# Six-axis collaborative arm with vacuum gripper

## Who needs it
- Packing sites run their own machines and repair them with their own technicians.
- They want one arm beside a person, lifting cartons from a conveyor to a pallet or box.

## What it must do
- Carry 5 kg at the tool face, gripper included.
- Reach 850 mm from the base axis with the tool pointing down.
- Turn every axis at 180°/s, and one full turn each way.
- Return to a taught point within ±0.1 mm.
- Measure force and torque at the tool in all six directions.
- Grip on an area of 240 x 120 mm.
- Take cartons up to 350 x 155 x 90 mm and 4 kg, and smaller ones that leave a third of that area bare.

## Stops and power loss
- Stop function to ISO 10218-1, category 3, using the control box's two separate 24 V stop lines.
- If electric power fails at rest, the tool face sinks no more than 50 mm and the carton stays gripped.

## What it fits
- Bench: four M8 threads on a 132 mm circle.
- Tool face: ISO 9409-1-50-4-M6, with an eight-pin M8 socket beside it.
- Control box: 48 V DC and a serial bus through one M16 connector; 200 W on average.
- Air: 6 bar through an 8 mm hose, no more than 350 l/min of free air.

## Limits
- Arm and gripper together: 24 kg at most, so that two people can place them.
- Indoors, 5 to 40 °C, with carton dust.

## Repair
- One technician replaces any failed joint at the bench within an hour, with hand tools and without making up new wiring.

## Volume
- 5,000 a year.

---

**What the stretched arm asks of its joints**

I start with the links. With 425 mm from shoulder to elbow, 392.2 mm to the wrist and a 99.7 mm wrist step, a tool pointing down reaches 917 mm in the arm's plane. That leaves some bend in the elbow at 850 mm.

The worst load is a 4 kg carton held out ahead, with the wrist tilted so that both its steps add to the reach. The carton's centre then lies 1.075 m from the shoulder, so carton and gripper give about 52 Nm. I estimate the arm's own weight at another 60 Nm, which makes 112 Nm at the shoulder. At the wrist, the carton gives 4 × 9.81 × 0.258 = 10.1 Nm, and the gripper, flange and last joint bring that to about 13 Nm.

These loads are nearly nine to one, so I use two joint sizes, three of each. One large size throughout would put about 2.4 kg more on each wrist axis. That adds some 60 Nm at the shoulder and takes it past what the large joint can give. Motors in the base with belts would lighten the arm, but a worn belt would then mean stripping several links. A complete drive in each joint suits an owner who swaps units.

**One joint, built round a hole**

A full turn each way rules out cables looped outside the arm. Slip rings would allow endless turning, which nobody asks for, and would add contacts that wear. I run the wires along each axis through a thin tube fixed to the output, and let 131 to 210 mm of loose wire take the twist. The 8 mm air hose doesn't fit the small joints' 5.7 mm bore, so it stays outside the arm and limits how far the wrist can turn.

The gear must therefore be hollow. It also needs almost no backlash: 0.1 mm at 917 mm is 0.4 arcminutes, while a planetary gear with 3 arcminutes would lose 0.8 mm. I choose strain wave units of 101:1, size 25 and size 14, each with its own crossed roller bearing. A magnet ring on the cable tube reads the output directly, and another reads the motor.

At 180°/s the motor turns at 30 × 101 = 3,030 rpm. The large motor gives 1.6 Nm, so the joint has 1.6 × 101 × 0.78 = 126 Nm, which I rate at 125 with a 150 Nm peak. The small one gives 0.2 × 101 × 0.70 = 14 Nm, with 28 at peak. Stretched out, the shoulder has only 38 Nm left for acceleration. The large gear's life rating is 87 Nm at 2,000 rpm, so constant work at 112 Nm would leave (87/112)³, or 47%, of its catalogue life. The small gear, rated at 10 Nm and loaded with 13, fares about the same. Few cycles stay at full stretch, but the gears' life over a site's real cycle has to be worked out before release.

**Holding without power**

A friction brake on the motor shaft would need about 1.1 / (2 × 0.3 × 0.020) = 92 N of spring force, and a coil to match. Instead a sprung pin rises between the arms of a star on the shaft, and a 3 N solenoid pushes it down. The star slips under a disc spring, at an estimated 165 to 275 Nm at the joint. That is above the load and below the gear's momentary limit of 369 Nm.

The star has three arms, so each joint can move 120/101 = 1.2° before it catches. Over shoulder, elbow and wrist that adds up to 34 mm at the tool in the worst pose. Two arms would give 51 mm, more than the 50 mm allowed.

**Links that come apart**

Ordinary bolted flanges would need outside lugs or access from within. I use V flanges with a pilot, one pin and a split clamp with two screws, covered by a rubber ring. When the brake slips at 275 Nm, a large clamp needs 4 × 275 × 0.046/(0.046² + 0.0395²) = 14 kN to keep its faces shut. Two M4 screws at 3 kN each give π × 3/tan 24° = 21 kN. The forearm's smaller clamp is closer: at 240 Nm it needs about 16 kN, which its M3 screws reach at 2.3 kN each. Their tightening torque matters.

The forearm runs 132 mm beside the upper arm, and the wrist steps back by 127.3 mm. The tool axis thus lies only 4.7 mm from the upper tube's plane, and a hanging load hardly twists that tube. The price is that the wrist meets the upper arm when the elbow folds past about 160°. To spare a hand, 100 mm must stay open there, so a safety-rated limit brings the elbow to rest by 140° either way. Wrist 1's axis is then 392.2 × sin 40° = 252 mm from the upper arm's. The shoulder takes up to 61 mm of that and wrist 2's cap 65, which leaves 126 mm. The limit must trip earlier by the stopping angle, to be measured at full speed with 4 kg. Wrist 3 and the gripper can turn in closer than that cap, and their limits, over several axes at once, have to be worked out.

The arm tubes are extruded 6061-T6 with turned ends bonded in. The upper one is 86 mm across with a 2.5 mm wall, and sees 23 MPa at its bored ends under 275 Nm. A one-piece casting with a 4 mm wall would add about 0.24 kg over the same length. One keyway through each tube lines up both ends.

The large and small housings are die cast in A380, at 15,000 and 10,000 a year. Each has three slides, draft, and 0.5 mm of stock on its seats. Wrist 2 has a port 27.6 mm longer, so I pour that housing in A356 round a sand core, with more stock. The foot and elbow bend are gravity cast too. Shafts are turned, hardened and ground; the caps are moulded PC-ABS over foam gaskets. Lip seals keep the grease in.

**Wires and stopping**

The average 200 W is 4.2 A at 48 V. Power runs from board to board in AWG20 as far as wrist 1 and AWG22 beyond. One stop line is the only feed of the gate drivers and brake solenoids; the other enables the buffer that their signals pass. Either one alone takes the torque off and lets the pins rise. Only the foot has an earth wire, and the tool housing is tied to 0 V.

**Feeling and gripping**

Behind the tool face, a 7075 disc carries its hub on three spokes, 5 x 6 mm, with two gauge bridges on each. That makes six readings for six loads. The tool flange touches only the hub and a soft O-ring, so nearly all the load passes the gauges.

Suction cups would need a new layout for each carton. I use a slotted foam pad with 27 cells, each fed through a 1.2 mm orifice. Nine bare cells leak at most 9 × 13.5 = 122 l/min, against an estimated 180 l/min of suction, which falls as the vacuum deepens. The vacuum comes from a venturi in the gripper, since air is already there. Its 2.2 mm throat passes about 310 l/min at 6 bar without losses. The valve is open without current, so a power cut keeps the grip.

Swinging 4 kg at full reach and 180°/s pulls sideways with 37 N. At a friction of 0.5, weight and swing together need 113 N of suction. I expect 110 to 180 N on porous board, where a factor of two asks for 226 N, so every 4 kg carton needs a slower swing there. At worst, 110 N leaves (110/2 − 39) × 0.5 = 8 N sideways, which a steady swing alone uses up at 180 × √(8/37) = 84°/s, with nothing left for starting and braking. The vacuum switch sits on the venturi's side of the orifices and reads too high on leaky board, so each carton type needs its own swing limits, for speed and acceleration, from a pull-off test.

**Building and mending**

Each joint is built and run in on the bench. Its motor encoder gap is set with a chosen shim and its output gap on a foil, which takes time but avoids tighter parts. The arm then goes up from the foot, one clamp at a time; sensor, caps, rubber rings and gripper follow. To change a joint, the technician opens its cap and its neighbour's, cuts the cable ties there, unplugs the wires and undoes two clamps. Three joints need more. At the base, a plug's housing comes off the foot's wires and goes back on; at the elbow, the forearm comes off to reach a cable tie; at wrist 3, the gripper, sensor and tool board come off first.

**Check against the brief**

- 5 kg: met by calculation at the shoulder, 112 of 125 Nm. Not shown at the wrist, where about 13 of 14 Nm rests on estimated weights. A heavy carton gripped 40 mm off centre uses up that last margin, so the wrist's load must be worked out from weighed parts, and with it how far off centre a carton may be gripped.
- 850 mm: met, 917 mm in the arm's plane.
- 180°/s: met by the motors' rated speed, but missed with a 4 kg carton on porous board, which must swing slower at full reach.
- Full turn each way: each joint allows it, but the arm as a whole misses it. The elbow must stop by 140°, as its links meet near 160°, the bench is in the shoulder's way, the gripper can meet the forearm, and the air hose outside needs slack. Software sets these limits; there are no hard stops. Only a new link layout would free the elbow, so I ask the buyer: will these limits do?
- ±0.1 mm: to be tested.
- Six-direction sensing: provided; to be calibrated.
- 240 x 120 mm grip: met, as the foam pad has that size.
- Cartons, including small ones: to be tested, the porous ones first.
- Work beside a person: not shown. The contact forces of arm and carton, and the speeds they allow, have to be worked out and then measured to ISO/TS 15066.
- Stop function, category 3: laid out for it; to be validated.
- 50 mm sink: 34 mm before the pins catch; slip to be tested. The lasting grip is missed, as it holds only while air pressure does. The hose needs a receiver with a non-return valve, sized to last until the carton is taken off by hand, and a pressure switch that makes the arm set it down. Each minute of grip uses about 310 l of free air, so a receiver that may fall by 1 bar needs some 310 l for it. The time, and the lowest pressure that still holds, have to be worked out.
- Bench, tool face, socket, connector and hose: met, with four M8 bolt holes on a 132 mm circle, four M6 threads and a pin hole on 50 mm, an eight-pin M8 socket, one M16 connector and an 8 mm push-in elbow.
- 200 W: to be tested.
- 350 l/min: met by calculation, about 310.
- 24 kg: met, 21.6 kg.
- Temperature and dust: to be tested.
- One-hour joint change: to be tested, first at the base, elbow and wrist 3.
- 5,000 a year: die casting and moulding are chosen for it; assembly times and suppliers' capacity aren't worked out yet.

The design still lacks the angle at which the elbow's limit trips, the limits for wrist 3 and the gripper, the swing limits, the air reserve, the wrist's proven load, the gears' life and the speeds allowed beside a person. No arm may be released without all of these and the buyer's answer.

design.py (build123d, millimetres) builds the pieces and their assembly, and ends with product, the parts list, where each made piece names the folder of its shop programs. Its other words: bodies: what moves as one, the first standing still; joins: how the copies of a body hold; joints: a tree, each at 0 in the pose drawn; stops: copies that meet at the end of a range; couples: gears, screws, belts and cables; followers: pushed along until they touch; springs: their two ends; order: each copy with the way it comes from, and how far; show: about six seconds of the product at work; stands: false if it is held, hung or bolted down; mounted: what a wall, door or bench holds; yearly: how many are made in a year; spec: the ratings, loads, sizes and flows of such a product; drives: what moves each axis; tools: tool points with their payload; harnesses: wires and cables with their ends, holds and runs, cut to length. Part 1 of 3:

FILE: design.py
"""Six-axis collaborative arm, 5 kg payload and 850 mm reach, with a 240 x 120 foam vacuum gripper."""

from functools import cache
from math import atan, cos, degrees, pi, radians, sin, tan

from build123d import *


class Sizes:
    """A list of named sizes."""

    def __init__(self, **sizes):
        self.__dict__.update(sizes)


# ---------------------------------------------------------------- Axes and pose
SHOULDER_HEIGHT, UPPER_ARM, FOREARM = 162.5, 425, 392.2
UPPER_SIDE, FORE_SIDE, WRIST_SIDE = 138, 6, 133.3  # sideways of axis 1
WRIST_STEP, TOOL_STEP = 99.7, 99.6
HEADING, UPPER_RISE, FORE_RISE, TOOL_HEADING = -50.3, 62.8, -27.6, 25
RATIO = 101

# ---------------------------------------------------------------- Shop sizes
STOCK = 0.5  # on the machined faces of die castings
LEAD = 0.4  # lead-in chamfers
SLIP = 0.04  # off the diameter of a pilot
BOND = 0.08  # glue line, on the diameter
TIGHT = 0.011  # on the diameter of a bearing journal
TUBE_PLAY = 0.01  # off the diameter of the ground cable tube
PRESS = 0.035  # of the wave generator on its ground journal
DRAFT = 1.5
FLANK = 15  # of the V flanges
STRETCH = 1.25  # a flat ring's thickness as moulded, to the room that it has
SPLIT = 1.6  # half the gap between two clamp halves
BOARD, SUPPORT = 1.6, 1.52
GASKET, GASKET_SHEET, GASKET_WIDE = 1.3, 2, 2.7  # squeezed by the cap, free, and across
AIR_GAP = 1.4  # board to encoder ring; the reader takes 1 of it, and the other 0.4 is set on each joint
DIE_CAST = Sizes(stock=STOCK, cored=STOCK, barrel=0, floor=0, draft=DRAFT, barrel_draft=1.2)  # a housing's stock: on its seats, in its port, inside its barrel, and between its ribs
GRAVITY_CAST = Sizes(stock=1.5, cored=2, barrel=1.2, floor=5, draft=2, barrel_draft=2)
PITCH = {2: 0.4, 2.5: 0.45, 3: 0.5, 4: 0.7, 5: 0.8, 6: 1}
CLEAR = {2: 2.2, 2.5: 2.9, 3: 3.4, 4: 4.5, 5: 5.5, 6: 6.6}
HEAD = {2: 3.8, 2.5: 4.5, 3: 5.5, 4: 7, 5: 8.5, 6: 10}
KEY = {2: 1.5, 2.5: 2, 3: 2.5, 4: 3, 5: 4, 6: 5}

# ---------------------------------------------------------------- Clamped connections
# r, band, skin: the flat ring. Under it two V flanges (tip, neck, lip, root radius), a pilot, a pin and a split clamp
LARGE_CLAMP = Sizes(r=59, band=13.5, skin=1.5, wide=12.5, tip=46, neck=43.5, lip=2.6, root=0.6, pilot=39.5, deep=3, bore=29.5,
                    pin=6, pin_r=34.5, pin_long=12, screw=4, screw_r=52, screw_seat=7, screw_long=16, notch=8)
MEDIUM_CLAMP = Sizes(r=47, band=10.5, skin=1.2, wide=9.6, tip=37, neck=33.5, lip=2, root=0.4, pilot=29, deep=3, bore=22,
                     pin=4, pin_r=25.5, pin_long=10, screw=3, screw_r=41.5, screw_seat=5, screw_long=12, notch=6.4)
SMALL_CLAMP = Sizes(r=38.5, band=7, skin=1, wide=6.4, tip=28.5, neck=26, lip=1.2, root=0.4, pilot=22.8, deep=2, bore=17,
                    pin=3, pin_r=20, pin_long=8, screw=2.5, screw_r=33.2, screw_seat=5, screw_long=12, notch=4.8)

# ---------------------------------------------------------------- Joints
# A joint's origin lies where its axis (z, toward the cap) meets the axis of its side port (x). Pairs are (from, to) in z.
LARGE = Sizes(
    name="Large", clamp=LARGE_CLAMP, r=59, nose=64, port=60.5, blend=10, rim=35.5, slope=23,
    top=62.5, tilt=7, edge=(15, 5), cap_wall=2.2, posts=(45, 135, 225, 315), post_r=50, post=3, recess=7.5,
    # Inside of the housing
    wall=3.2, web=(-28, -23), land=45, deck=11, sleeve=2.5, rib=8, window=(28, 26), hub=44,
    # Size 25 high-torque strain wave unit, full-length hat type (SHG-25-100-2SO). Nm: 87 at 2000 rpm, 140 on average, 204 repeated, 369 momentary
    gear_d=110, gear_long=34, gear_case=22, gear_out=85, spline=63, brim=3.3, teeth=12, seal=4, gear_r=51, gear_n=12, gear_screw=(4, 30), gear_grip=20,
    out_r=38.5, out_n=16, out_screw=(4, 14), out_pilot=67, bush=(12, 13, 17),
    # Frameless tooth-wound motor, 15 kPa in its air gap at 1.6 Nm, on a hollow shaft in two 6805 bearings
    stator_d=82, rotor_d=54, rotor_cup=(46, 10), iron=(-18, 5), winding=3.5, journal=25, shaft_bore=20, rotor_seat=27.5, shoulder=28.6,
    bearing_d=37, bearing_w=7, race=28.8, shaft_seal=32, rear=9, shield=4, waves=5, retainer=(1.5, 2.3),
    # The cable tube (outside, bore) runs in a lip seal and a 6702 bearing (bore, race, outside, width) inside the shaft
    tube=(15, 12.7), steady=(15, 17, 21, 4),
    # Pin brake
    star_z=19.7, star_t=1.52, star_r=44, star_arm=(20, 4, 15), star_bore=30, clutch=42, groove=28.6, snap_t=1.5, snap_wide=3.5,
    disc=(41.5, 30.5, 0.5), disc_load=180,  # dry, at friction 0.27 to 0.45, the joint slips at 165 to 275 Nm: it holds 125, and the gear bears 369
    brake_at=180, brake_r=47.5, pin=6, pin_head=12, pin_end=-6, stroke=2.1, spring=(5.4, 0.45, 9), spring_free=15.6,  # 1.4 N up, 2.1 N down
    solenoid=(12, 16, 15), core=6, coil_watts=2, push=(3, 5),  # N as it pulls in, and as it holds
    # Encoders (64 pole pairs) and board
    encoder_d=56, shim_d=35, pole_pairs=64, standoffs=(10, 10, 10), heat_plate=5.9, flats=5.5, board_r=54, notch_r=45.5, notch=22, bundle=3.6, loop=12, cap_screw=12, cap_grip=7,
    plug_way=(42.5, 27))  # floor and width of the notch by which the 23.7 x 8.5 plug comes straight up past the tie mount
SMALL = Sizes(
    name="Small", clamp=SMALL_CLAMP, r=38.5, nose=46, port=46.7, blend=7.5, rim=25, slope=23,
    top=56, tilt=4, edge=(11, 7), cap_wall=1.8, posts=(60, 180, 300), post_r=30.8, post=2.5, recess=6,
    # Inside of the housing
    wall=2.6, web=(-19.5, -15.5), land=28.5, deck=8, sleeve=2.6, rib=6, window=(14, 20), hub=29,
    # Size 14 high-torque strain wave unit, full-length hat type (SHG-14-100-2SO). Nm: 10 at 2000 rpm, 14 on average, 36 repeated, 70 momentary
    gear_d=70, gear_long=23.5, gear_case=16.5, gear_out=50, spline=36, brim=2.4, teeth=8, seal=3, gear_r=32, gear_n=6, gear_screw=(3, 20), gear_grip=13,
    out_r=22, out_n=8, out_screw=(3, 10), out_pilot=38, bush=(5, 6, 10),
    # Frameless motor on a hollow shaft in two 6802 bearings
    stator_d=50, rotor_d=29, rotor_cup=None, iron=(-10.5, 2), winding=3.5, journal=15, shaft_bore=11, rotor_seat=16.8, shoulder=17.8,
    bearing_d=24, bearing_w=5, race=17.9, shaft_seal=21, rear=7, shield=3, waves=4, retainer=(1, 1.75),
    # The cable tube runs in a lip seal and an MR128 bearing
    tube=(8, 5.7), steady=(8, 9.4, 12, 3.5),
    # Pin brake
    star_z=16, star_t=1.21, star_r=27.4, star_arm=(12, 3, 6), star_bore=20, clutch=32, groove=19, snap_t=1.2, snap_wide=2.6,
    disc=(31.7, 20.4, 0.3), disc_load=45,  # the joint slips at 28 to 48 Nm: it holds 10, and the gear bears 70
    brake_at=150, brake_r=30, pin=4, pin_head=9, pin_end=-2, stroke=1.8, spring=(3.4, 0.3, 6), spring_free=10,  # 0.55 N up, 1 N down
    solenoid=(10, 11, 14), core=5, coil_watts=1, push=(1.2, 3),
    # Encoders (32 pole pairs) and board
    encoder_d=30, shim_d=21, pole_pairs=32, standoffs=(14, 10, 6), heat_plate=0, flats=4.5, board_r=34.6, notch_r=28.8, notch=16, bundle=2.9, loop=11, cap_screw=12, cap_grip=8,
    plug_way=(25.5, 12))  # for an 8.5 x 6.5 plug
LONG_PORT = WRIST_SIDE - FORE_SIDE - SMALL.nose - SMALL_CLAMP.band  # of wrist 2
PORT_STEP = 0.5  # a port's radius is this much under its barrel's
BEAD = (1.5, 4.5)  # round a cap's rim: how far it stands out, and how high
SKIRT, SKIRT_GAP = 1.5, 35  # the bead grips so much of the housing, except for so many degrees each side of the port's blend
GEAR_PILOT, GEAR_RELIEF = 1.2, 0.5  # height of the output flange's spigot, and room for the flexspline's diaphragm
TUBE_LEAD = (0.5, 1.9)  # 15 degree cone on the cable tube's leading end
SHIM, RING_FLOAT = 0.5, 0.8  # how far the motor's and the output's encoder ring can be set each way
PAD_WIDE, PAD_TOP = 16, 32  # raised panel on the small cap, over the brake
LEADS_AT = 270  # where the motor's leads rise
PLUGS_AT = {LARGE: (0, 90, 270), SMALL: (0, 115, 250)}  # on the drive board: side port, cable tube, motor
COIL_VOLTS = 6  # of the brake solenoids
DISC_CONE = 0.25  # of a fitted disc spring, on the flat part of its curve
TIE_MOUNT = (8, 6, 3)
SET_SCREW, SET_SCREW_AT = (2.5, 6), 30  # of the output encoder ring
WAVE_WASHER, WASHER_FREE = 0.6, 1  # heights
ENCODER_RING, ENCODER_HUB, TUBE_FLAT = 1.8, 4, 0.3  # heights, and depth of the flat for the set screw
POLE, TRACKS = 1.28, 3.6  # width of a magnet pole, and from the master track in to the nonius track
TUBE_SEAL, STAR_ARMS, RETAINER_GROOVE = 3, 3, 0.6
HEAT_PLATE, THERMAL_PAD = 1.9, (17, 7, 3.5)  # under the large drive board
BRIDGES = {LARGE: ((-36, -15), (-20, -35), (20, -35)), SMALL: ((-21, -12), (23, -14), (7, -20))}  # middle of each pair of transistors

# ---------------------------------------------------------------- Foot, tubes, bend and tool flange
FOOT = Sizes(r=75.5, skirt=19, cone_top=81, bolt_r=66, bolt=8.5, bolt_head=13.5, bolt_seat=13, pocket_floor=22, pocket_half=40,
             room=(66, 51, 80), pillar=(12, 8), locator=8, socket_z=14, socket_face=72, earth_at=(-17, 31), tie_z=48)  # hollow, locating holes, socket and earth screw
UPPER_TUBE = Sizes(clamp=LARGE_CLAMP, r=43, bore=40.5, brim=4, flare=26, seam=29, lap=18)  # bonded lap
FORE_TUBE = Sizes(clamp=MEDIUM_CLAMP, r=37.5, bore=35.2, brim=4, flare=20, seam=23, lap=16)  # bonded lap
FORE_END = 7  # from the wrist's mating face to the forearm tube
TUBE_SEAT = 0.3  # bored out of a tube's wall for the lap
TUBE_KEY, KEYWAY = (3, 8), 1  # a pin in each end's sleeve lies in one keyway through the tube, which keeps the axes parallel
END_WEB = 5  # between a V flange's neck and its sleeve
BEND = Sizes(rise=UPPER_SIDE - FORE_SIDE - LARGE.nose - LARGE_CLAMP.band, reach=63.5, wall=4, end_wall=5, stock=1)
TOOL = Sizes(r=38, seam=9.5, face_r=31.5, face_high=6.5, recess=31.5, recess_deep=6.2, bolt_r=25, bolt=6, pin=6,  # ISO 9409-1-50-4-M6
             # Force sensor and tool board
             back=12.5, seal=(67, 1.5), seal_z=11, sensor=(14.5, 20.5), sensor_r=35, ring_r=27, hub_r=14, spoke=5, ring_screw_r=31.5, hub_screw_r=9, hub_pilot=8, hub_pin_r=10,
             board_z=24.5, board_r=27.5, board_screw_r=24.5, room_r=22, ceiling=42, socket_z=33, socket_face=36, socket_flat=14, socket_key=3.5, tie_z=35.5)

# ---------------------------------------------------------------- Gripper: origin on the tool face, x toward the silencer
ADAPTER = Sizes(spigot=4, bore=23, round=10, foot=4, edge=1.5, bolt_at=29, bolt=5, screw_seat=7.5)
BLOCK = Sizes(side=72, corner=3, top=-14, bottom=-56, air_z=-35, inlet_y=20, valve_y=-15, lead_z=-21.7, switch_x=12, switch_z=-39, switch_lead_z=-19,
              # Passages, pocket for the signal board, and spigot for the silencer
              cross_x=-20, valve_end=-12, nozzle=10, nozzle_head=2, chamber_x=4, suction_x=12, diffuser_x=14, venturi=12, pocket=(46, 46, 11), spigot=10, screw_at=27)
SILENCER = Sizes(long=82, wide=68, high=35, corner=7, z=-30.5, wall=2, draft=0.7, ribs=9, rib_pitch=5, rib_long=68, neck=3, post=(24, 8.5))  # posts
PLATE = Sizes(long=240, wide=120, corner=24, x=24.5, top=3, frame=6, frame_sheet=7, lower=3.5, pad=16, frame_wide=20, bumper=9.5,
              screw_pitch=35.5, screw_y=50, end_screw=(109, 21), cells=(9, 3), cell_pitch=(24, 35), cell=(27, 12), cell_turn=-45, orifice=1.2)
TOOL_NETS = {"+24V": "5", "GND": "8", "VACUUM": "7", "LEVEL": "1", "HELD": "4"}  # pins of the M8 tool socket
SWITCH_NETS = {"+24V_SW": "brown", "GND": "blue", "LEVEL": "orange", "HELD": "black"}  # the vacuum switch's lead
ELBOW, HOSE = Sizes(reach=22, top=-14, d=14.5), [(-48, 28, 25), (-16, 52, 50), (6, 76, 52)]
VALVE = Sizes(long=28, d=16, flange=3, ear=(13, 8), screw=(3, 12),  # one screw through an ear of its flange holds it against the air's 80 N
              stroke=2, shank=5, seats=(13, 12), rings=(11, 21.5))  # an O-ring on each side of the inlet, in stepped seats
RING_LEAD = Sizes(angle=20, long=1.3, blend=2)  # cone at the mouth of each O-ring's bore, rounded into it (ISO 3601-2)
JET = Sizes(throat=2.2, mouth=3, cone=4, lip=0.8)  # the Laval nozzle widens from its throat to its mouth, for Mach 2.1
SWITCH = Sizes(side=30, nipple=6, front=27)
CARTON = Sizes(long=348, wide=154, high=88, x=21)

UP, DOWN = (Align.CENTER, Align.CENTER, Align.MIN), (Align.CENTER, Align.CENTER, Align.MAX)
ALONG_X = Rot(0, 90, 0)


# ---------------------------------------------------------------- Sketches and holes that many pieces share
def polar(r, angle, z=0.0):
    return Vector(r * cos(radians(angle)), r * sin(radians(angle)), z)


def spaced(count, first=0.0):
    return [first + 360 * k / count for k in range(count)]


def lean(height, angle=DRAFT):
    return abs(height) * tan(radians(angle))


def outline_edges(corners, closed=True):
    """Lines and arcs in the xz plane. A corner is (r, z), (r, z, chamfer) or (r, z, -radius)."""
    points, edges, ends = [Vector(c[0], 0, c[1]) for c in corners], [], []
    for k, (corner, at) in enumerate(zip(corners, points)):
        size = corner[2] if len(corner) > 2 else 0
        back, ahead = (points[k - 1] - at).normalized(), (points[(k + 1) % len(points)] - at).normalized()
        setback = size if size >= 0 else -size / tan(radians(back.get_angle(ahead) / 2))
        ends.append((at + back * setback, at + ahead * setback, -back, size))
    for (start, end, heading, size), following in zip(ends, ends[1:] + ends[:1]):
        if size:
            edges.append(Edge.make_line(start, end) if size > 0 else Edge.make_tangent_arc(start, heading, end))
        edges.append(Edge.make_line(end, following[0]))
    return edges if closed else edges[:-1]


def half_section(*corners):
    """The face that is revolved about z."""
    return Face(Wire(outline_edges(corners)))


def turned(*corners):
    with BuildPart() as body:
        revolve(half_section(*corners), Axis.Z)
    return body.part


def ring(bore, outside, low, high):
    with BuildPart() as body:
        with BuildSketch(Plane.XY.offset(low)):
            Circle(outside / 2)
            Circle(bore / 2, mode=Mode.SUBTRACT)
        extrude(amount=high - low)
    return body.part


def hole(at, along, d, depth, kind="drill", pitch=None):
    """kind: "drill", "flat" (a counterbore), "ream", "seat" (a reamed counterbore), or "tap", whose depth is that of the thread."""
    pitch = pitch or PITCH.get(d) if kind == "tap" else None
    return Sizes(at=Vector(at), along=Vector(along), d=d, depth=depth, kind=kind, pitch=pitch,
                 core=round(d - pitch, 1 if d > 3 else 2) if pitch else d, core_depth=depth + 2 * pitch if pitch else depth)


def bored(holes):
    """What these holes take away. Threads are plain, at the major diameter."""
    solids = []
    for h in holes:
        steps = [(h.d / 2, h.depth), (h.core / 2, h.depth)] if h.pitch else []
        point = 0.3 * h.core if h.kind in ("drill", "tap") else 0
        solids.append(Plane(h.at, z_dir=h.along) * turned((0, 0), (h.d / 2, 0), *steps, (h.core / 2, h.core_depth), (0, h.core_depth + point)))
    return solids


def across(a, b):
    """The plane that stands on the line from a to b, both (x, z), and half that line's length."""
    a, b = Vector(a[0], 0, a[1]), Vector(b[0], 0, b[1])
    way = (b - a).normalized()
    return Plane((a + b) / 2, way, way.cross(Vector(0, 1, 0))), (b - a).length / 2


# ---------------------------------------------------------------- Clamped connections: z = 0 is the mating face, the spigot's piece lies above
def flank(c, r):
    return c.lip + lean(1, FLANK) * (c.tip - r)


def spigot_end(c):
    pilot = c.pilot - SLIP / 2
    return [(pilot, -c.deep, LEAD), (pilot, 0), (c.tip, 0, 0.2), (c.tip, c.lip), (c.neck, flank(c, c.neck), -c.root)]


def socket_end(c):
    return [(c.neck, -c.band / 2), (c.neck, -flank(c, c.neck), -c.root), (c.tip, -c.lip), (c.tip, 0, 0.2), (c.pilot, 0, LEAD), (c.pilot, socket_floor(c))]


def socket_floor(c):
    return -c.deep - 0.3


def lifted(corners, z):
    return [(c[0], c[1] + z, *c[2:]) for c in corners]


def spigot_pin(c, z=0.0):
    """The pin is pressed into the spigot's side..."""
    return hole((c.pin_r, 0, z - c.deep), (0, 0, 1), c.pin - 0.02, c.pin_long / 2, "ream")


def socket_pin(c, place):
    """...and slips into the socket's side."""
    return hole((place * Pos(c.pin_r, 0, socket_floor(c))).position, -place.z_axis.direction, c.pin + 0.03, c.pin_long / 2, "ream")


def socket_cut(c, reach):
    """What the lathe takes off a cast stub to leave a socket end."""
    return turned((reach, 5), (reach, -c.band / 2), *socket_end(c), (0, socket_floor(c)), (0, 5))


def clamp_section(c):
    bore, root, outside, side = c.neck + 0.5, c.tip + 0.4, c.r - c.skin, c.wide / 2
    return [(bore, -side), (outside, -side), (outside, side, 0.3), (bore, side),
            (bore, flank(c, bore)), (root, flank(c, root)), (root, -flank(c, root)), (bore, -flank(c, bore))]


def clamp_holes(c):
    run = c.r / 2 + 4
    return [hole((c.screw_r, c.screw_seat, 0), (0, -1, 0), CLEAR[c.screw], c.screw_seat),
            hole((-c.screw_r, SPLIT, 0), (0, 1, 0), c.screw, c.screw_long - c.screw_seat + 1, "tap"),
            hole((-c.screw_r, SPLIT, 0), (0, 1, 0), c.screw - PITCH[c.screw], run)]


def clamp(c):
    """Half of a V clamp; two alike draw the flanges together"""
    with BuildPart() as half:
        revolve(half_section(*clamp_section(c)), Axis.Z)
        split(bisect_by=Plane.XZ.offset(-SPLIT), keep=Keep.BOTTOM)
        with BuildSketch(Plane.XZ.offset(-c.screw_seat)):
            with Locations((c.screw_r + 5, 0)):
                SlotCenterToCenter(10, c.notch)
        extrude(amount=-c.r, mode=Mode.SUBTRACT)
        add(bored(clamp_holes(c)), mode=Mode.SUBTRACT)
    return half.part


def flat_ring(c):
    """Moulded under the clamp's size and stretched over it, clear of the rims on both sides."""
    return ring(2 * (c.r - STRETCH * c.skin), 2 * c.r, 0.15 - c.band / 2, c.band / 2 - 0.15)


# ---------------------------------------------------------------- Joint: levels along its axis
def add_levels(j):
    j.face = -j.nose - j.clamp.band / 2  # where the output flange mates
    j.mouth = j.r + 6
    j.out_z = j.web[0] - j.gear_long
    j.out_seal_z = j.out_z + 0.5
    j.wave = (j.out_z + GEAR_PILOT + 1, j.out_z + j.teeth + 0.5)
    j.front = j.web[1] - j.bearing_w  # the front bearing floats on its wave washer, in a boss that reaches into the flexspline
    j.washer_z = j.front - WAVE_WASHER
    j.seal_z = j.washer_z - j.seal - 0.3
    j.boss_low = j.seal_z - 1.5
    j.bearing = (j.journal, j.race, j.bearing_d, j.bearing_w)
    j.sleeve_r = j.stator_d / 2 + j.sleeve
    j.shield_top = j.deck + j.shield
    j.rear_top = j.rear + j.bearing_w
    j.retainer_z = j.rear - j.retainer[0]
    j.hub_low = j.retainer_z - 1.8
    j.snap_z = j.star_z + j.star_t + j.disc[2] + DISC_CONE
    j.plate_z = j.shield_top + j.standoffs[0]
    j.board_z = j.plate_z + j.heat_plate
    j.board_top = j.board_z + BOARD
    j.ring_z = j.board_z - AIR_GAP - ENCODER_RING
    j.shim_z = j.ring_z - SHIM
    j.shaft_top = j.ring_z + ENCODER_RING + LEAD
    j.steady_z = j.shaft_top - j.steady[3]
    j.screw_z = j.board_top + AIR_GAP + ENCODER_RING + ENCODER_HUB / 2
    j.tube_top = j.screw_z + ENCODER_HUB / 2
    j.encoder = Rot(0, 0, SET_SCREW_AT) * Pos(0, 0, j.screw_z)
    j.reader_r = j.pole_pairs * POLE / pi - TRACKS / 2
    j.support_z = j.board_top + j.standoffs[1]
    j.support_top = j.support_z + SUPPORT
    j.tie_z = j.board_top + j.loop
    j.pin_top = j.star_z - 0.5  # brake released
    j.high_posts = [a for a in j.posts if cos(radians(a)) > 0]
    j.cap_seats = {a: j.support_top + j.cap_grip + j.standoffs[2] * (a in j.high_posts) for a in j.posts}
    j.gear_angles, j.out_angles = spaced(j.gear_n, 180 / j.gear_n), spaced(j.out_n, 180 / j.out_n)
    j.out_seat = j.face + j.out_screw[0] + 0.3


add_levels(LARGE)
add_levels(SMALL)


def rim_plane(j, lift=0.0):
    """The sloped lower edge of the cap."""
    return Plane(Pos(0, 0, j.rim) * Rot(0, -j.slope, 0)).offset(lift)


def gasket_seat(j):
    return rim_plane(j, SKIRT).location * Pos(lean(SKIRT + GASKET / 2, j.slope), 0, 0)


def port_face(j, port=None):
    return Pos((port or j.port) + j.clamp.band / 2, 0, 0) * ALONG_X


# ---------------------------------------------------------------- Joint housing
def founding(port):
    """The long port is too deep for a slide, so its housing is poured by gravity round a sand core."""
    return GRAVITY_CAST if port == LONG_PORT else DIE_CAST


def barrel_r(j, z, f=DIE_CAST):
    """Inside the barrel at this level, as cast."""
    return j.r - j.wall - f.barrel - lean(j.mouth - z, f.barrel_draft)


def motor_room(j, f):
    """The hollow on the cap's side: stator sleeve, bearing seat, and ribs for the screws and the brake pin"""
    floor, deck, well, ledge, lip = j.web[1] + f.floor, j.deck + f.stock, j.web[1] + f.stock, j.washer_z + f.stock, j.seal_z + f.stock
    bore_r, seat_r, seal_r, lip_r = (d / 2 - f.stock for d in (j.stator_d, j.bearing_d, j.shaft_seal, j.journal + 3))
    with BuildPart() as room:
        revolve(half_section(
            (0, j.mouth), (barrel_r(j, j.mouth, f), j.mouth), (barrel_r(j, floor, f), floor, -1.5), (j.sleeve_r + lean(deck - floor, f.draft), floor, -1.5), (j.sleeve_r, deck),
            (bore_r, deck), (bore_r - lean(deck - well, f.draft), well, -1.5), (seat_r, well), (seat_r - 0.4, ledge), (seal_r, ledge), (seal_r - 0.3, lip), (lip_r, lip),
            (lip_r - 0.2, j.boss_low - 1), (0, j.boss_low - 1)), Axis.Z)
        boss_top = j.web[0] + j.gear_screw[1] - j.gear_grip + 6
        ribs = [(a, boss_top, j.gear_screw[0] + 3) for a in j.gear_angles if a != j.brake_at] + [(a, deck, j.post + 3) for a in j.posts] + [(j.brake_at, deck, j.pin + 3.5)]
        for angle, height, wide in ribs:
            with BuildSketch(Plane.XY.offset(floor - 1)):
                with PolarLocations((j.sleeve_r - 1.6 + j.r) / 2, 1, angle):
                    Rectangle(j.r - j.sleeve_r + 1.6, wide + lean(height - floor, f.draft))
            extrude(amount=height - floor + 1, taper=f.draft, mode=Mode.SUBTRACT)
        with BuildSketch(Plane.XY.offset(j.iron[1])):  # way out for the motor's leads
            with PolarLocations(j.sleeve_r - j.sleeve / 2, 1, LEADS_AT):
                Rectangle(j.sleeve + 4, j.rib + 2)
        extrude(amount=deck - j.iron[1] + 1, taper=-3)
    return room.part


def port_room(j, port):
    """The hollow of the side port: its bore with a lug for the pin, a ribbed slot behind the skin, and the cable window"""
    c, f = j.clamp, founding(port)
    end, bore_r, slot_in, slot_out = port + c.band / 2 + 2, c.pilot - f.cored, c.tip + STOCK + 0.15, j.r - PORT_STEP - j.wall + 0.4
    slot_end, draft = port - 3.9 * (slot_out - slot_in), 1 if j is LARGE else f.draft
    with BuildPart() as room:
        if f is GRAVITY_CAST:
            add(ALONG_X * turned((0, 0), (slot_out - 1.5, 0), (slot_out - 1.5, port - 4, -3), (0, port - 4)))
        else:
            add(ALONG_X * turned((slot_in, port + 1), (slot_out, port + 1), (slot_out - lean(port - slot_end), slot_end), (slot_in + lean(port - slot_end, draft), slot_end)))
            with BuildSketch(Plane.YZ):
                with PolarLocations(slot_out, 4, 45):
                    Rectangle(24, 2.5 + 2 * lean(port))
            extrude(amount=port + 2, taper=DRAFT, mode=Mode.SUBTRACT)
        add(ALONG_X * turned((0, 0), (bore_r - lean(end, draft), 0), (bore_r, end), (0, end)))
        lug = port - 6 if f is GRAVITY_CAST else j.r / 2
        with BuildSketch(Plane.YZ.offset(lug)):
            with Locations((0, -c.pin_r)):
                Rectangle(c.pin + 4 + 2 * lean(port - lug), c.pin + 5 + 2 * lean(port - lug))
        extrude(amount=port + c.band / 2 + socket_floor(c) + f.cored - lug, taper=f.draft, mode=Mode.SUBTRACT)
        if j is LARGE:  # a cored lead for the pin's hole
            with Locations(port_face(j, port) * Pos(c.pin_r, 0, socket_floor(c) + 1)):
                Cone(c.pin / 2 - 0.8, c.pin / 2 - 0.5, c.pin_long / 2 + 0.5, align=DOWN)
        Cylinder(j.r - 0.2, 4 * j.r, rotation=(0, 0, 180), mode=Mode.SUBTRACT)
        with BuildSketch(Plane.YZ.offset(j.r + 1)):
            with Locations((0, j.window[1] / 6)):
                RectangleRounded(*j.window, 4)
        extrude(amount=-j.wall - f.barrel - 5.5, taper=3)
    return room.part


@cache
def housing_casting(j, port):
    """Parted in the plane of both axes; three slides form the hollows."""
    c, f = j.clamp, founding(port)
    low, gear_r, land, relief = -j.nose - f.stock, j.gear_d / 2 - f.stock, j.web[0] - f.stock, j.web[0] + GEAR_RELIEF
    with BuildPart() as casting:
        Cylinder(j.r, 4 * j.r, rotation=(0, 0, 180))
        with Locations(ALONG_X):
            Cylinder(j.r - PORT_STEP, port + 30, rotation=(0, 0, 180), align=UP)
        fillet([e for e in casting.edges() if e.geom_type not in (GeomType.LINE, GeomType.CIRCLE)], j.blend)
        split(bisect_by=rim_plane(j, SKIRT), keep=Keep.BOTTOM)
        split(bisect_by=Plane.XY.offset(low))
        split(bisect_by=Plane.YZ.offset(port + f.stock), keep=Keep.BOTTOM)
        with Locations(Pos(port + f.stock, 0, 0) * ALONG_X):
            Cone(c.tip + f.stock + 0.1, c.tip + f.stock - 0.1, c.band / 2, align=UP)
        revolve(half_section((0, low), (gear_r, low), (gear_r - lean(land - low, f.draft), land, -1.5), (j.land, land), (j.land - 0.2, relief),
                             (j.hub / 2 + 0.4, relief, -1.5), (j.hub / 2, j.boss_low, -1), (0, j.boss_low)), Axis.Z, mode=Mode.SUBTRACT)
        add(motor_room(j, f), mode=Mode.SUBTRACT)
        add(port_room(j, port), mode=Mode.SUBTRACT)
    return casting.part


def gear_seat(j):
    """The output seal stops on the lead-in of the seat that centres the gear unit, which is bolted to the land."""
    seat_r, seal_r, shoulder = j.gear_d / 2 + 0.01, j.gear_d / 2 + 0.5, j.out_seal_z + j.seal
    return [(j.r + 8, -j.nose), (seal_r, -j.nose, LEAD), (seal_r, shoulder - 0.3), (seat_r, shoulder + 0.2), (seat_r, j.web[0]), (j.land - 1, j.web[0])]


def shaft_way(j):
    return [(j.journal / 2 + 1.5, j.boss_low - 1), (j.journal / 2 + 1.5, j.washer_z + 2)]


def deck_face(j, f):
    """A barrel that is cast thicker is bored out above the deck, to take the same board."""
    deck_r = j.post_r + j.flats / 2 + 1.2
    return [(barrel_r(j, j.mouth), j.mouth), (barrel_r(j, j.deck), j.deck)] if f.barrel else [(deck_r, j.deck + 2), (deck_r, j.deck)]


def motor_seats(j):
    stator_r, seat_r = (j.stator_d + BOND) / 2, j.bearing_d / 2 + 0.005
    return [(stator_r, j.deck, LEAD), (stator_r, j.iron[0]), (stator_r - 0.8, j.iron[0]), (stator_r - 0.8, j.web[1], -0.4), (seat_r, j.web[1], 0.6), (seat_r, j.washer_z),
            (j.shaft_seal / 2, j.washer_z, 0.2), (j.shaft_seal / 2, j.seal_z), (j.journal / 2 + 1, j.seal_z)]


def housing_holes(j, port):
    return [*(hole(polar(j.gear_r, a, j.web[0]), (0, 0, 1), j.gear_screw[0], j.gear_screw[1] - j.gear_grip + 1.2, "tap") for a in j.gear_angles),
            *(hole(polar(j.post_r, a, j.deck), (0, 0, -1), j.post, 7.5, "tap") for a in j.posts),
            hole(polar(j.brake_r, j.brake_at, j.deck), (0, 0, -1), j.pin, j.deck - j.pin_end + j.spring[2], "ream"),
            socket_pin(j.clamp, port_face(j, port))]


def housing(j, port):
    gear, shaft, motor = gear_seat(j), shaft_way(j), deck_face(j, founding(port)) + motor_seats(j)
    with BuildPart() as machined:
        add(housing_casting(j, port))
        revolve(half_section(*gear, (gear[-1][0], -j.nose - 2), (gear[0][0], -j.nose - 2)), Axis.Z, mode=Mode.SUBTRACT)
        revolve(half_section(*shaft, (0, shaft[1][1]), (0, shaft[0][1])), Axis.Z, mode=Mode.SUBTRACT)
        revolve(half_section(*motor, (motor[-1][0], motor[0][1])), Axis.Z, mode=Mode.SUBTRACT)
        add(port_face(j, port) * socket_cut(j.clamp, j.r + 12), mode=Mode.SUBTRACT)
        add(bored(housing_holes(j, port)), mode=Mode.SUBTRACT)
    return machined.part


# ---------------------------------------------------------------- Cap and gasket
@cache
def cap_dome(j, inset=0.0):
    """The cap's skin, or that far inside it: a drafted side and a tilted top, with an edge that is rounder on the tall side."""
    r, rise = j.r - 0.7, tan(radians(j.tilt))
    with BuildPart() as dome:
        sections = []
        for angle in (1, 20, 40, 60, 75, 90):
            ends = []
            for side, edge in zip((-1, 1), j.edge):
                x = side * (r - edge + (edge - inset) * cos(radians(angle)))
                ends.append((x, j.top + rise * x - edge + (edge - inset) * sin(radians(angle))))
            plane, half = across(*ends)
            with BuildSketch(plane, mode=Mode.PRIVATE) as section:
                Ellipse(half, (ends[1][0] - ends[0][0]) / 2)
            sections.append(section.sketch.face())
        with BuildSketch(mode=Mode.PRIVATE) as bottom:
            Circle(j.r + 0.5 - inset)
        loft(sections)
        loft([bottom.sketch.face(), sections[0]])
    return dome.part


def screw_notch(j, angle, floor, wide, taper):
    """Round about a cap screw, and open toward the side."""
    with BuildPart() as notch:
        for z in (0, 25):
            with BuildSketch(Plane.XY.offset(floor + z)):
                with PolarLocations(j.post_r + 10, 1, angle):
                    SlotCenterToCenter(20, wide + 2 * lean(z, taper))
        loft(ruled=True)
    return notch.part


def rim_band(j, *levels):
    """Round the sloped rim; each level is a height over the cap's edge and a distance out from the barrel."""
    with BuildPart() as band:
        for lift, out in levels:
            with BuildSketch(Plane(Pos(0, 0, lift) * rim_plane(j).location)):
                Ellipse((j.r + out) / cos(radians(j.slope)), j.r + out)
        loft(ruled=True)
    return band.part


def cap_rebate(j):
    """The bead goes over the painted barrel by a lead-in and fits it without play, so that side loads pass straight into the housing"""
    with BuildPart() as rebate:
        with BuildSketch():
            with Locations((j.r * (1 + cos(radians(SKIRT_GAP))) - lean(j.r, 3), 0)):
                Rectangle(2 * j.r, 2 * j.r)
        extrude(amount=2 * j.r, taper=3)
        add(rim_band(j, (-1, BEAD[0] + 3), ((SKIRT + GASKET) / cos(radians(j.slope)), BEAD[0] + 2)), mode=Mode.INTERSECT)
        add(rim_band(j, (-1, 0.95), (0.6, 0.07), ((SKIRT + GASKET) / cos(radians(j.slope)), 0)))
    return rebate.part


@cache
def cap_room(j):
    """Inside the cap: a boss under each notch stands on its post, and its screw has play in it"""
    with BuildPart() as room:
        add(cap_dome(j, j.cap_wall))
        for angle, seat in j.cap_seats.items():
            add(screw_notch(j, angle, seat - j.cap_wall, j.recess + 1.6 * j.cap_wall, 3), mode=Mode.SUBTRACT)
            with Locations(polar(j.post_r, angle, seat - j.cap_grip)):
                Cone(j.recess / 2 - 0.3, j.recess / 2, j.cap_grip - 1, align=UP, mode=Mode.SUBTRACT)
                Cone(CLEAR[j.post] / 2 + 0.1, CLEAR[j.post] / 2, j.cap_grip, align=UP)
        add(cap_rebate(j))
    return room.part


@cache
def cap_outside(j):
    with BuildPart() as shell:
        add(rim_band(j, (0, BEAD[0]), (BEAD[1] - 1, BEAD[0] - 0.09), (BEAD[1], BEAD[0] - 1)))
        add(cap_dome(j))
        if j is SMALL:
            for angle, wide, top in ((j.brake_at + 3, PAD_WIDE, PAD_TOP), (180, 3, j.cap_seats[180] - 6)):  # panel and rib
                with BuildSketch(Plane.XZ.rotated((0, 0, angle - wide / j.r / radians(2)))):
                    Polygon((j.r - 1.2, 0), (j.r + 1.2, 0), (j.r + 1.2 - lean(top), top), (j.r - 1.2, top + 1), align=None)
                revolve(axis=Axis.Z, revolution_arc=wide / j.r / radians(1))
        split(bisect_by=rim_plane(j))
        for angle, seat in j.cap_seats.items():
            add(screw_notch(j, angle, seat, j.recess, 3), mode=Mode.SUBTRACT)
    return shell.part


def cap(j):
    with BuildPart() as shell:
        add(cap_outside(j))
        add(cap_room(j), mode=Mode.SUBTRACT)
    return shell.part


def gasket(j):
    """Closed-cell foam with an adhesive back."""
    with BuildPart() as sheet:
        with BuildSketch():
            for r, mode in ((j.r - 0.3, Mode.ADD), (j.r - 0.3 - GASKET_WIDE, Mode.SUBTRACT)):
                Ellipse(r / cos(radians(j.slope)), r, mode=mode)
        extrude(amount=GASKET_SHEET)
    return sheet.part


# ---------------------------------------------------------------- Gear unit, output flange and cable tube
def roller_track(j, play=0.0):
    r, middle = j.gear_out / 2 + play, j.web[0] - (j.brim + j.gear_case) / 2
    return [(r, middle - 3), (r + 3, middle), (r, middle + 3)]


def flexspline(j):
    """The hat, whose brim is fixed with the crossed roller bearing's outer race. Its sleeve runs through the inner race to the teeth at the output end."""
    top, low, race_r, sleeve_r, mouth = j.web[0], j.web[0] - j.gear_case, j.gear_out / 2 + 0.03, j.spline / 2, j.wave[0] - 0.4
    with BuildPart() as body:
        revolve(half_section((race_r, low), (j.gear_d / 2, low), (j.gear_d / 2, top, 0.6), (sleeve_r - 0.5, top, -1.5), (sleeve_r - 0.5, mouth), (sleeve_r, mouth),
                             (sleeve_r, top - 0.5, -1), (race_r, top - 0.5), *roller_track(j, 0.03)[::-1]), Axis.Z)
        with PolarLocations(j.gear_r, j.gear_n, j.gear_angles[0]):
            Hole(CLEAR[j.gear_screw[0]] / 2)
        with BuildSketch(Plane.XY.offset(low)):
            with PolarLocations(j.gear_r + 3, j.gear_n, j.gear_angles[0]):
                SlotCenterToCenter(6, HEAD[j.gear_screw[0]] + 0.5)
        extrude(amount=j.gear_case - j.gear_grip, mode=Mode.SUBTRACT)
    return body.part


def gear_ring_holes(j):
    return [hole(polar(j.out_r, a, j.out_z), (0, 0, 1), j.out_screw[0], j.out_seat + j.out_screw[1] + 1.5 - j.out_z, "tap") for a in j.out_angles]


def gear_ring(j):
    """The output: circular spline and inner race. Its ground outside is the land of the output seal."""
    back, recess, teeth_r, teeth_top = j.web[0] - j.brim, j.out_z + GEAR_PILOT + 0.3, j.spline / 2 + 0.3, j.wave[1] + 1
    with BuildPart() as body:
        revolve(half_section((j.out_pilot / 2, j.out_z, 0.3), (j.gear_out / 2, j.out_z, 0.8), *roller_track(j), (j.gear_out / 2, back), (teeth_r + 1.2, back),
                             (teeth_r + 1.2, teeth_top), (teeth_r, teeth_top), (teeth_r, recess), (j.out_pilot / 2, recess)), Axis.Z)
        add(bored(gear_ring_holes(j)), mode=Mode.SUBTRACT)
    return body.part


def wave_generator(j):
    bore = (j.journal + TIGHT - PRESS) / 2
    return turned((bore, j.wave[0]), (j.spline / 2 - 0.6, j.wave[0]), (j.spline / 2 - 0.6, j.wave[1], LEAD), (bore, j.wave[1], 0.3))


def output_flange_section(j):
    seat_r, pilot_r = (j.tube[0] + BOND) / 2, (j.out_pilot - SLIP) / 2
    mouth_r = j.bush[1] / 2
    return [(mouth_r, j.face - j.clamp.deep, LEAD), *lifted(spigot_end(j.clamp), j.face), (j.clamp.neck, j.out_z, LEAD), (pilot_r, j.out_z),
            (pilot_r, j.out_z + GEAR_PILOT, 0.3), (seat_r, j.out_z + GEAR_PILOT, LEAD), (seat_r, j.face), (mouth_r, j.face)]


def output_flange_holes(j):
    d, low = j.out_screw[0], j.face - j.clamp.deep
    return [*(hole(polar(j.out_r, a, low), (0, 0, 1), HEAD[d] + 0.5, j.out_seat - low, "flat") for a in j.out_angles),
            *(hole(polar(j.out_r, a, low), (0, 0, 1), CLEAR[d], j.out_z - low + 0.5) for a in j.out_angles), spigot_pin(j.clamp, j.face)]


def output_flange(j):
    with BuildPart() as flange:
        revolve(half_section(*output_flange_section(j)), Axis.Z)
        add(bored(output_flange_holes(j)), mode=Mode.SUBTRACT)
    return flange.part


def wire_bush(j):
    """Keeps the twisting wires off the flange's edge."""
    (bore, seat, flange), low = (d / 2 for d in j.bush), j.face - j.clamp.deep
    return turned((bore, low - 1, -0.8), (flange, low - 1), (flange, low), (seat + 0.04, low), (seat + 0.04, j.face, 0.3), (bore, j.face))


def motor_ring(j):
    return ring(j.journal + SLIP, j.encoder_d, j.ring_z, j.ring_z + ENCODER_RING)


def encoder_shim(j):
    """Chosen from 0 to 1 in tenths, by the measured height from the brake hub to the board's seats, to give the motor's ring its air gap."""
    return ring(j.journal + 0.1, j.shim_d, j.shim_z, j.ring_z)


def output_ring(j):
    """It slides down the tube onto a 0.4 foil laid on its reader; the set screw on the tube's flat then keeps that air gap and the zero. z = 0 at the screw."""
    low = j.shaft_top + RING_FLOAT - j.screw_z
    bore, sleeve, hub, back = j.tube[0] / 2 + 0.005, j.steady[1] / 2, j.tube[0] / 2 + SET_SCREW[1], -ENCODER_HUB / 2
    with BuildPart() as body:
        revolve(half_section((bore, low, 0.3), (sleeve, low), (sleeve, back - ENCODER_RING), (j.encoder_d / 2, back - ENCODER_RING),
                             (j.encoder_d / 2, back), (hub, back), (hub, -back, 0.3), (bore, -back)), Axis.Z)
        with Locations(ALONG_X):
            Cylinder(SET_SCREW[0] / 2, hub, align=UP, mode=Mode.SUBTRACT)
    return body.part


def cable_tube_section(j, grind=0.0):
    r, (deep, long) = (j.tube[0] - TUBE_PLAY) / 2, TUBE_LEAD
    return [(j.tube[1] / 2, j.face), (r - deep, j.face), (r + grind, j.face + long * (1 + grind / deep)), (r + grind, j.tube_top, LEAD + grind), (j.tube[1] / 2, j.tube_top)]


def cable_tube(j):
    """It goes in cone first from the cap's side, through its bearing and the back of its seal, into the bolted flange. Its bond cures with the bearing holding it true."""
    with BuildPart() as tube:
        revolve(half_section(*cable_tube_section(j)), Axis.Z)
        with Locations((j.tube[0] / 2, 0, j.screw_z)):
            Box(2 * TUBE_FLAT, j.tube[0], ENCODER_HUB, mode=Mode.SUBTRACT)
    return tube.part


def lip_seal(shaft, seat, wide):
    """Its back stands on z = 0, and its open side faces the grease. The lip is drawn where it rides on its shaft."""
    inner, outer = shaft / 2, seat / 2 + 0.02
    wall = min(1, (outer - inner) / 3)
    return turned((inner + 0.6 * wall, 0), (outer, 0, 0.3), (outer, wide, 0.3), (outer - wall, wide), (outer - wall, 1), (inner + 1.3 * wall, 1),
                  (inner + wall, wide - 1), (inner + 0.4 * wall, wide - 1), (inner, wide - 1.9), (inner, wide - 2.3))


# ---------------------------------------------------------------- Motor
def stator(j):
    bore, outside, (low, high) = j.rotor_d / 2 + 0.5, j.stator_d / 2, j.iron
    return turned((bore, low), (bore + 1.2, low), (bore + 1.2, low - j.winding, -1.5), (outside - 2.2, low - j.winding, -1.5), (outside - 2.2, low), (outside, low, 0.4),
                  (outside, high), (outside - 2.2, high), (outside - 2.2, high + j.winding, -1), (bore + 1.2, high + j.winding, -1.5), (bore + 1.2, high), (bore, high))


def rotor(j):
    """The large one is cupped, which clears the end shield's hub and saves inertia."""
    bore, outside, (low, high) = (j.rotor_seat + SLIP) / 2, j.rotor_d / 2, j.iron
    with BuildPart() as body:
        revolve(half_section((bore, low, 0.2), (outside, low), (outside, high), (bore, high)), Axis.Z)
        if j.rotor_cup:
            with Locations((0, 0, high)):
                Cylinder(j.rotor_cup[0] / 2, j.rotor_cup[1], align=DOWN, mode=Mode.SUBTRACT)
    return body.part


def motor_shaft_section(j, grind=0.0):
    journal, seat, front_top = (j.journal + TIGHT) / 2 + grind, j.rotor_seat / 2 + grind, j.front + j.bearing_w
    bore, mouth, seal_top = j.shaft_bore / 2, (j.steady[2] - TIGHT) / 2 - grind, j.wave[0] + TUBE_SEAL
    return [(mouth, j.wave[0], 0.3), (journal, j.wave[0], LEAD + grind), (journal, front_top), (j.shoulder / 2, front_top), (j.shoulder / 2, j.iron[0]),
            (seat, j.iron[0]), (seat, j.rear, 0.3 + grind), (journal, j.rear), (journal, j.shaft_top, LEAD + grind), (mouth, j.shaft_top, 0.3),
            (mouth, j.steady_z), (bore, j.steady_z), (bore, seal_top), (mouth, seal_top)]


def motor_shaft(j):
    return turned(*motor_shaft_section(j))


def ball_track(r, wide):
    return [(r, 0), (r, wide / 2 - 0.8), (r - wide / 12, wide / 2), (r, wide / 2 + 0.8), (r, wide)]


def bearing_inner(bore, race, outside, wide):
    return turned((bore / 2, 0, 0.2), *ball_track(race / 2, wide), (bore / 2, wide, 0.2))


def bearing_outer(bore, race, outside, wide):
    return turned((outside / 2, 0, 0.2), (outside / 2, wide, 0.2), *ball_track(race / 2 + 0.02, wide)[::-1])


def bearing_retainer(j):
    (thick, wide), r = j.retainer, j.bearing_d / 2 + RETAINER_GROOVE
    with BuildPart() as clip:
        with BuildSketch():
            Circle(r)
            Circle(r - wide, mode=Mode.SUBTRACT)
            with Locations((r, 0)):
                Rectangle(4 * wide, 5, mode=Mode.SUBTRACT)
        extrude(amount=thick)
    return clip.part


def shield_casting(j):
    under, low, hub_top, spigot_r = j.deck - STOCK, j.deck - 2, j.rear_top + 1.9, j.stator_d / 2 + STOCK
    seat_r, hole_r = j.bearing_d / 2 - STOCK, j.bearing_d / 2 - 1.8
    ear = j.post_r + j.flats / 2 + 0.7
    with BuildPart() as casting:
        revolve(half_section((hole_r, hub_top), (j.hub / 2 - 0.3, hub_top), (j.hub / 2, j.shield_top, -1), (j.sleeve_r - 0.4, j.shield_top), (j.sleeve_r - 0.2, under),
                             (spigot_r + 0.1, under), (spigot_r, low), (spigot_r - 3, low), (spigot_r - 3.2, j.deck + 0.3, -0.8), (j.hub / 2, j.deck + 0.3, -0.8),
                             (j.hub / 2 - 0.3, j.hub_low), (seat_r, j.hub_low), (seat_r - 0.5, j.rear_top - STOCK), (hole_r + 0.2, j.rear_top - STOCK)), Axis.Z)
        with BuildSketch(Plane.XY.offset(under)):
            with PolarLocations((spigot_r + 0.3 + ear) / 2, len(j.posts), j.posts[0]):
                Rectangle(ear - spigot_r - 0.3, j.rib + 1)
        extrude(amount=j.shield_top + STOCK - under, taper=3)
    return casting.part


def shield_seat(j):
    seat_r = j.bearing_d / 2 + 0.005
    return [(seat_r + 1.4, j.hub_low - 1), (seat_r, j.hub_low + LEAD), (seat_r, j.rear_top), (j.shoulder / 2, j.rear_top)]


def shield_groove(j):
    mouth, floor, top = j.bearing_d / 2 - 1, j.bearing_d / 2 + RETAINER_GROOVE, j.rear + 0.1
    return [(mouth, j.retainer_z), (floor, j.retainer_z), (floor, top), (mouth, top)]


def shield_spigot(j):
    r = (j.stator_d + BOND - SLIP) / 2
    return [(r - 1.4, j.deck - 3), (r, j.deck - 1.6), (r, j.deck), (j.r, j.deck)]


def shield_holes(j):
    return [hole(polar(j.post_r, a, j.deck), (0, 0, 1), CLEAR[j.post], j.shield + 0.5) for a in j.posts]


def end_shield(j):
    """Centred in the stator's bore. The rear bearing, between its shoulder and a retaining ring, takes the gear's thrust both ways. The ears are faced for the board's standoffs."""
    with BuildPart() as shield:
        add(shield_casting(j))
        for cut in (shield_seat(j), shield_spigot(j)):
            revolve(half_section(*cut, (cut[-1][0], cut[0][1])), Axis.Z, mode=Mode.SUBTRACT)
        revolve(half_section(*shield_groove(j)), Axis.Z, mode=Mode.SUBTRACT)
        add(ring(j.stator_d, 2 * j.r, j.shield_top, j.shield_top + 1), mode=Mode.SUBTRACT)
        add(bored(shield_holes(j)), mode=Mode.SUBTRACT)
    return shield.part


# ---------------------------------------------------------------- Brake
def brake_hub_section(j):
    """The star slips between this hub's flange and a disc spring under a snap ring."""
    bore, seat, under, groove_top = (j.journal + SLIP) / 2, (j.star_bore - 0.1) / 2, j.star_z - 1.3, j.snap_z + j.snap_t + 0.1
    return [(bore, j.rear_top), (j.shoulder / 2, j.rear_top), (j.shoulder / 2, under), (j.clutch / 2, under), (j.clutch / 2, j.star_z), (seat, j.star_z),
            (seat, j.snap_z), (j.groove / 2, j.snap_z), (j.groove / 2, groove_top), (seat, groove_top), (seat, j.shim_z, 0.3), (bore, j.shim_z)]


def brake_hub(j):
    return turned(*brake_hub_section(j))


def brake_star(j):
    """Light, with tapered arms that bear its own blow on the pin at full speed."""
    root, tip, blend = j.star_arm
    with BuildPart() as star:
        with BuildSketch() as outline:
            Circle(j.clutch / 2)
            with PolarLocations(0, STAR_ARMS):
                Polygon((0, -root / 2), (j.star_r, -tip / 2), (j.star_r, tip / 2), (0, root / 2), align=None)
            fillet([v for v in outline.vertices() if Vector(v).length < j.star_r], blend)
            fillet([v for v in outline.vertices() if Vector(v).length > j.star_r], 0.8)
            Circle(j.star_bore / 2 + 0.1, mode=Mode.SUBTRACT)
        extrude(amount=j.star_t)
    return star.part


def disc_spring(j):
    """Its rim is drawn by the preload into what it presses on."""
    outside, bore, thick = j.disc
    return turned((bore / 2, DISC_CONE), (outside / 2, -0.15), (outside / 2, thick - 0.15), (bore / 2, DISC_CONE + thick))


def brake_pin_section(j, grind=0.0):
    """Its spring lifts the head between the star's arms; the solenoid holds it under them."""
    shank, under = (j.pin - 0.05) / 2 + grind, j.pin_top - j.stroke - 0.5
    return [(0, j.pin_end), (shank, j.pin_end, 0.2 + grind), (shank, under, grind - 0.7), (j.pin_head / 2, under), (j.pin_head / 2, j.pin_top), (0, j.pin_top)]

def brake_pin(j):
    return turned(*brake_pin_section(j))


def brake_spring(j):
    outside, wire, fitted = j.spring
    return ring(outside - 2 * wire, outside, 0, fitted)


def solenoid_pins(j):
    return [(-1.5, side * (j.solenoid[1] / 2 - 1.2)) for side in (-1, 1)]


def solenoid(j):
    """Stands on the board at z = 0, soldered by its two pins."""
    with BuildPart() as frame:
        Box(*j.solenoid, align=UP)
        chamfer(frame.edges() - frame.edges().group_by(Axis.Z)[0], 1)
        with Locations(*solenoid_pins(j)):
            Cylinder(0.5, BOARD + 1, align=DOWN)
        Cylinder(1.05, 2, align=UP, mode=Mode.SUBTRACT)
        with Locations((0, 0, 2)):
            Cylinder(j.core / 2 + 0.05, j.solenoid[2] - 3, align=UP, mode=Mode.SUBTRACT)
    return frame.part


def plunger(j):
    tip, top = j.pin_top - j.board_top, j.solenoid[2] - 1 - j.stroke
    return turned((0, tip), (1, tip, 0.2), (1, 2), (j.core / 2, 2), (j.core / 2, top), (0, top))


# ---------------------------------------------------------------- Board and cable support
def board_outline(j, bore_r, screw):
    with BuildSketch() as outline:
        Circle(j.board_r)
        for angle, floor, wide in ((0, *j.plug_way), (LEADS_AT, j.notch_r, j.notch)):
            with PolarLocations(floor + 10, 1, angle):
                RectangleRounded(20, wide, 1, mode=Mode.SUBTRACT)
        Circle(bore_r, mode=Mode.SUBTRACT)
        with PolarLocations(j.post_r, len(j.posts), j.posts[0]):
            Circle(screw / 2, mode=Mode.SUBTRACT)
    return outline.sketch


def drive_board(j):
    with BuildPart() as board:
        with BuildSketch():
            add(board_outline(j, j.steady[1] / 2 + 0.8, j.post + 0.2))
            with PolarLocations(j.brake_r, 1, j.brake_at):
                Circle(1.3, mode=Mode.SUBTRACT)
                with Locations(*solenoid_pins(j)):
                    Circle(0.55, mode=Mode.SUBTRACT)
        extrude(amount=BOARD)
    return board.part


def make_large_heat_plate():
    """Takes the large bridge's 2.5 W from its thermal pads to the brass standoffs, and so to the housing."""
    with BuildPart() as plate:
        extrude(board_outline(LARGE, LARGE.encoder_d / 2 + 1.5, LARGE.post + 0.2), HEAT_PLATE)
        with PolarLocations(LARGE.brake_r, 1, LARGE.brake_at):
            Hole(2)
    return plate.part


def cable_support(j):
    """Holds the wires on the axis, where they leave the cable tube; it comes off them by its slot."""
    with BuildPart() as plate:
        with BuildSketch() as outline:
            Circle(j.bundle / 2 + 7.5)
            with PolarLocations(j.post_r / 2, len(j.posts), j.posts[0]):
                SlotCenterToCenter(j.post_r, j.post + 4.5)
            fillet([v for v in outline.vertices() if Vector(v).length < j.post_r / 2], 2)
            Circle(j.bundle / 2 + 2.5, mode=Mode.SUBTRACT)
            with PolarLocations(10, 1, sum(j.posts[:2]) / 2):
                Rectangle(20, 2.5, mode=Mode.SUBTRACT)
            with PolarLocations(j.post_r, len(j.posts), j.posts[0]):
                Circle(CLEAR[j.post] / 2, mode=Mode.SUBTRACT)
        extrude(amount=SUPPORT)
    return plate.part


def grommet(j):
    bore, waist = j.bundle / 2, j.bundle / 2 + 2.5
    return turned((bore, -1, 0.4), (waist + 1, -1, 0.6), (waist + 1, 0), (waist, 0), (waist, SUPPORT), (waist + 1, SUPPORT), (waist + 1, SUPPORT + 1, 0.6), (bore, SUPPORT + 1, 0.4))


def wall_mount(r, slope=0.0):
    """A cable tie mount whose foam adhesive follows a wall of this radius, which widens toward +z by this angle."""
    (wide, high, thick), flare = TIE_MOUNT, TIE_MOUNT[1] * tan(radians(slope))
    with BuildPart() as mount:
        revolve(half_section((0, -high), (r - flare, -high), (r + flare, high), (0, high)), Axis.Z)
        with Locations(Pos(r, 0, 0) * Rot(0, slope, 0)):
            Box(2 * thick, wide, high, mode=Mode.INTERSECT)
            with Locations((-thick / 2 - 0.1, 0)):
                Box(1.1, wide, 2.8, mode=Mode.SUBTRACT)
                Box(1.1, 2.8, high, mode=Mode.SUBTRACT)
    return mount.part


def tie_mount(j):
    return wall_mount(barrel_r(j, j.tie_z), DIE_CAST.barrel_draft)


def standoff_threads(j, tier):
    """Length of the stud, and depth of the tapped end."""
    return (j.shield + 6, round(j.heat_plate) + 6, 6)[tier], min(7, j.standoffs[tier] - 1.2)


def hexagon_post(d, flats, high, stud, depth):
    with BuildPart() as post:
        with BuildSketch():
            RegularPolygon(flats / 2, 6, major_radius=False, rotation=30)
        extrude(amount=high)
        Cylinder(d / 2, stud, align=DOWN)
        with Locations((0, 0, high)):
            Cylinder(d / 2, depth, align=DOWN, mode=Mode.SUBTRACT)
    return post.part


def standoff(j, tier):
    return hexagon_post(j.post, j.flats, j.standoffs[tier], *standoff_threads(j, tier))


def wave_washer(j):
    """It presses on the front bearing's outer ring; drawn by its preload into what it presses on."""
    strip, low = 0.3, (WAVE_WASHER - WASHER_FREE) / 2
    with BuildPart() as washer:
        rims = [Edge.make_spline([polar(d / 2, a, low + (WASHER_FREE - strip) * cos(radians(j.waves * a / 2)) ** 2) for a in spaced(8 * j.waves)], periodic=True)
                for d in (j.shaft_seal + 0.4, j.bearing_d - 0.4)]
        extrude(Face.make_surface_from_curves(*rims), strip, dir=(0, 0, 1))
    return washer.part


def snap_ring(j):
    with BuildPart() as clip:
        with BuildSketch():
            Circle(j.groove / 2 + j.snap_wide)
            Circle(j.groove / 2, mode=Mode.SUBTRACT)
            with Locations(((j.groove + j.snap_wide) / 2, 0)):
                Rectangle(2 * j.snap_wide, 2, mode=Mode.SUBTRACT)
                with GridLocations(0, 5.5, 1, 2):
                    Circle(j.snap_wide / 4, mode=Mode.SUBTRACT)
        extrude(amount=j.snap_t)
    return clip.part


# ---------------------------------------------------------------- Standard parts
def socket_screw(d, long, head, key, top):
    with BuildPart() as screw:
        revolve(half_section((0, -long), (d / 2, -long, 0.12 * d), *head, (0, top)), Axis.Z)
        with BuildSketch(Plane.XY.offset(top)):
            RegularPolygon(key / 2, 6, major_radius=False)
        extrude(amount=-0.4 * d, mode=Mode.SUBTRACT)
    return screw.part


def cap_screw(d, long):
    return socket_screw(d, long, [(d / 2, 0), (HEAD[d] / 2, 0), (HEAD[d] / 2, d, 0.1 * d)], KEY[d], d)


def button_screw(d, long):
    return socket_screw(d, long, [(d / 2, 0), (0.95 * d, 0), (0.95 * d, 0.08 * d), (0.8 * d, 0.3 * d), (0.42 * d, 0.55 * d)], KEY[d] - 0.5, 0.55 * d)


def flush_screw(d, long):
    return socket_screw(d, long, [(d / 2, -0.62 * d), (1.12 * d, 0)], KEY[d] - 0.5, 0)


def set_screw(d, long):
    return socket_screw(d, long, [(d / 2, 0)], d / 2, 0)


def dowel(d, long):
    return turned((0, 0), (d / 2, 0, 0.1 * d), (d / 2, long, 0.1 * d), (0, long))


# ---------------------------------------------------------------- Foot
FOOT_FACE = SHOULDER_HEIGHT + LARGE.face


def foot_section():
    c = LARGE_CLAMP
    return [(c.bore, 0), (FOOT.r, 0, 0.5), (FOOT.r, FOOT.skirt, -20), (c.r, FOOT.cone_top, -20), (c.r, FOOT_FACE - c.band / 2),
            *lifted(socket_end(c), FOOT_FACE), (c.bore, FOOT_FACE + socket_floor(c), LEAD)]


def foot_room():
    """The cast hollow, with pillars for the bolts and the locating holes"""
    mouth_r, roof_r, roof = FOOT.room
    with BuildPart() as room:
        revolve(half_section((0, -2), (mouth_r, -2), (mouth_r - 1, FOOT.skirt), (roof_r, roof, -4), (0, roof)), Axis.Z)
        for r, angles in zip(FOOT.pillar, (spaced(4, 45), (0, 180))):
            with Locations(*(polar(FOOT.bolt_r, a, -2) for a in angles)):
                Cone(r, r + lean(roof + 2, 2), roof + 2, align=UP, mode=Mode.SUBTRACT)
    return room.part


def foot_holes():
    bolts = spaced(4, 45)
    return [*(hole(polar(FOOT.bolt_r, a), (0, 0, 1), FOOT.bolt, FOOT.pocket_floor - 3) for a in bolts),  # 4 x M8 on a 132 circle
            *(hole(polar(FOOT.bolt_r, a), (0, 0, 1), FOOT.locator, 10, "ream") for a in (0, 180)),
            *(hole(polar(FOOT.bolt_r, a, FOOT.pocket_floor), (0, 0, -1), FOOT.bolt_head, FOOT.pocket_floor - FOOT.bolt_seat, "flat") for a in bolts),
            hole((0, FOOT.r, FOOT.socket_z), (0, -1, 0), 23, FOOT.r - FOOT.socket_face, "flat"),
            hole((0, FOOT.socket_face, FOOT.socket_z), (0, -1, 0), 14.5, 23),
            hole((0, FOOT.socket_face, FOOT.socket_z), (0, -1, 0), 16, 12, "tap", 1.5), socket_pin(LARGE_CLAMP, Pos(0, 0, FOOT_FACE)),
            hole((*FOOT.earth_at, FOOT.room[2]), (0, 0, 1), 4, 10, "tap")]
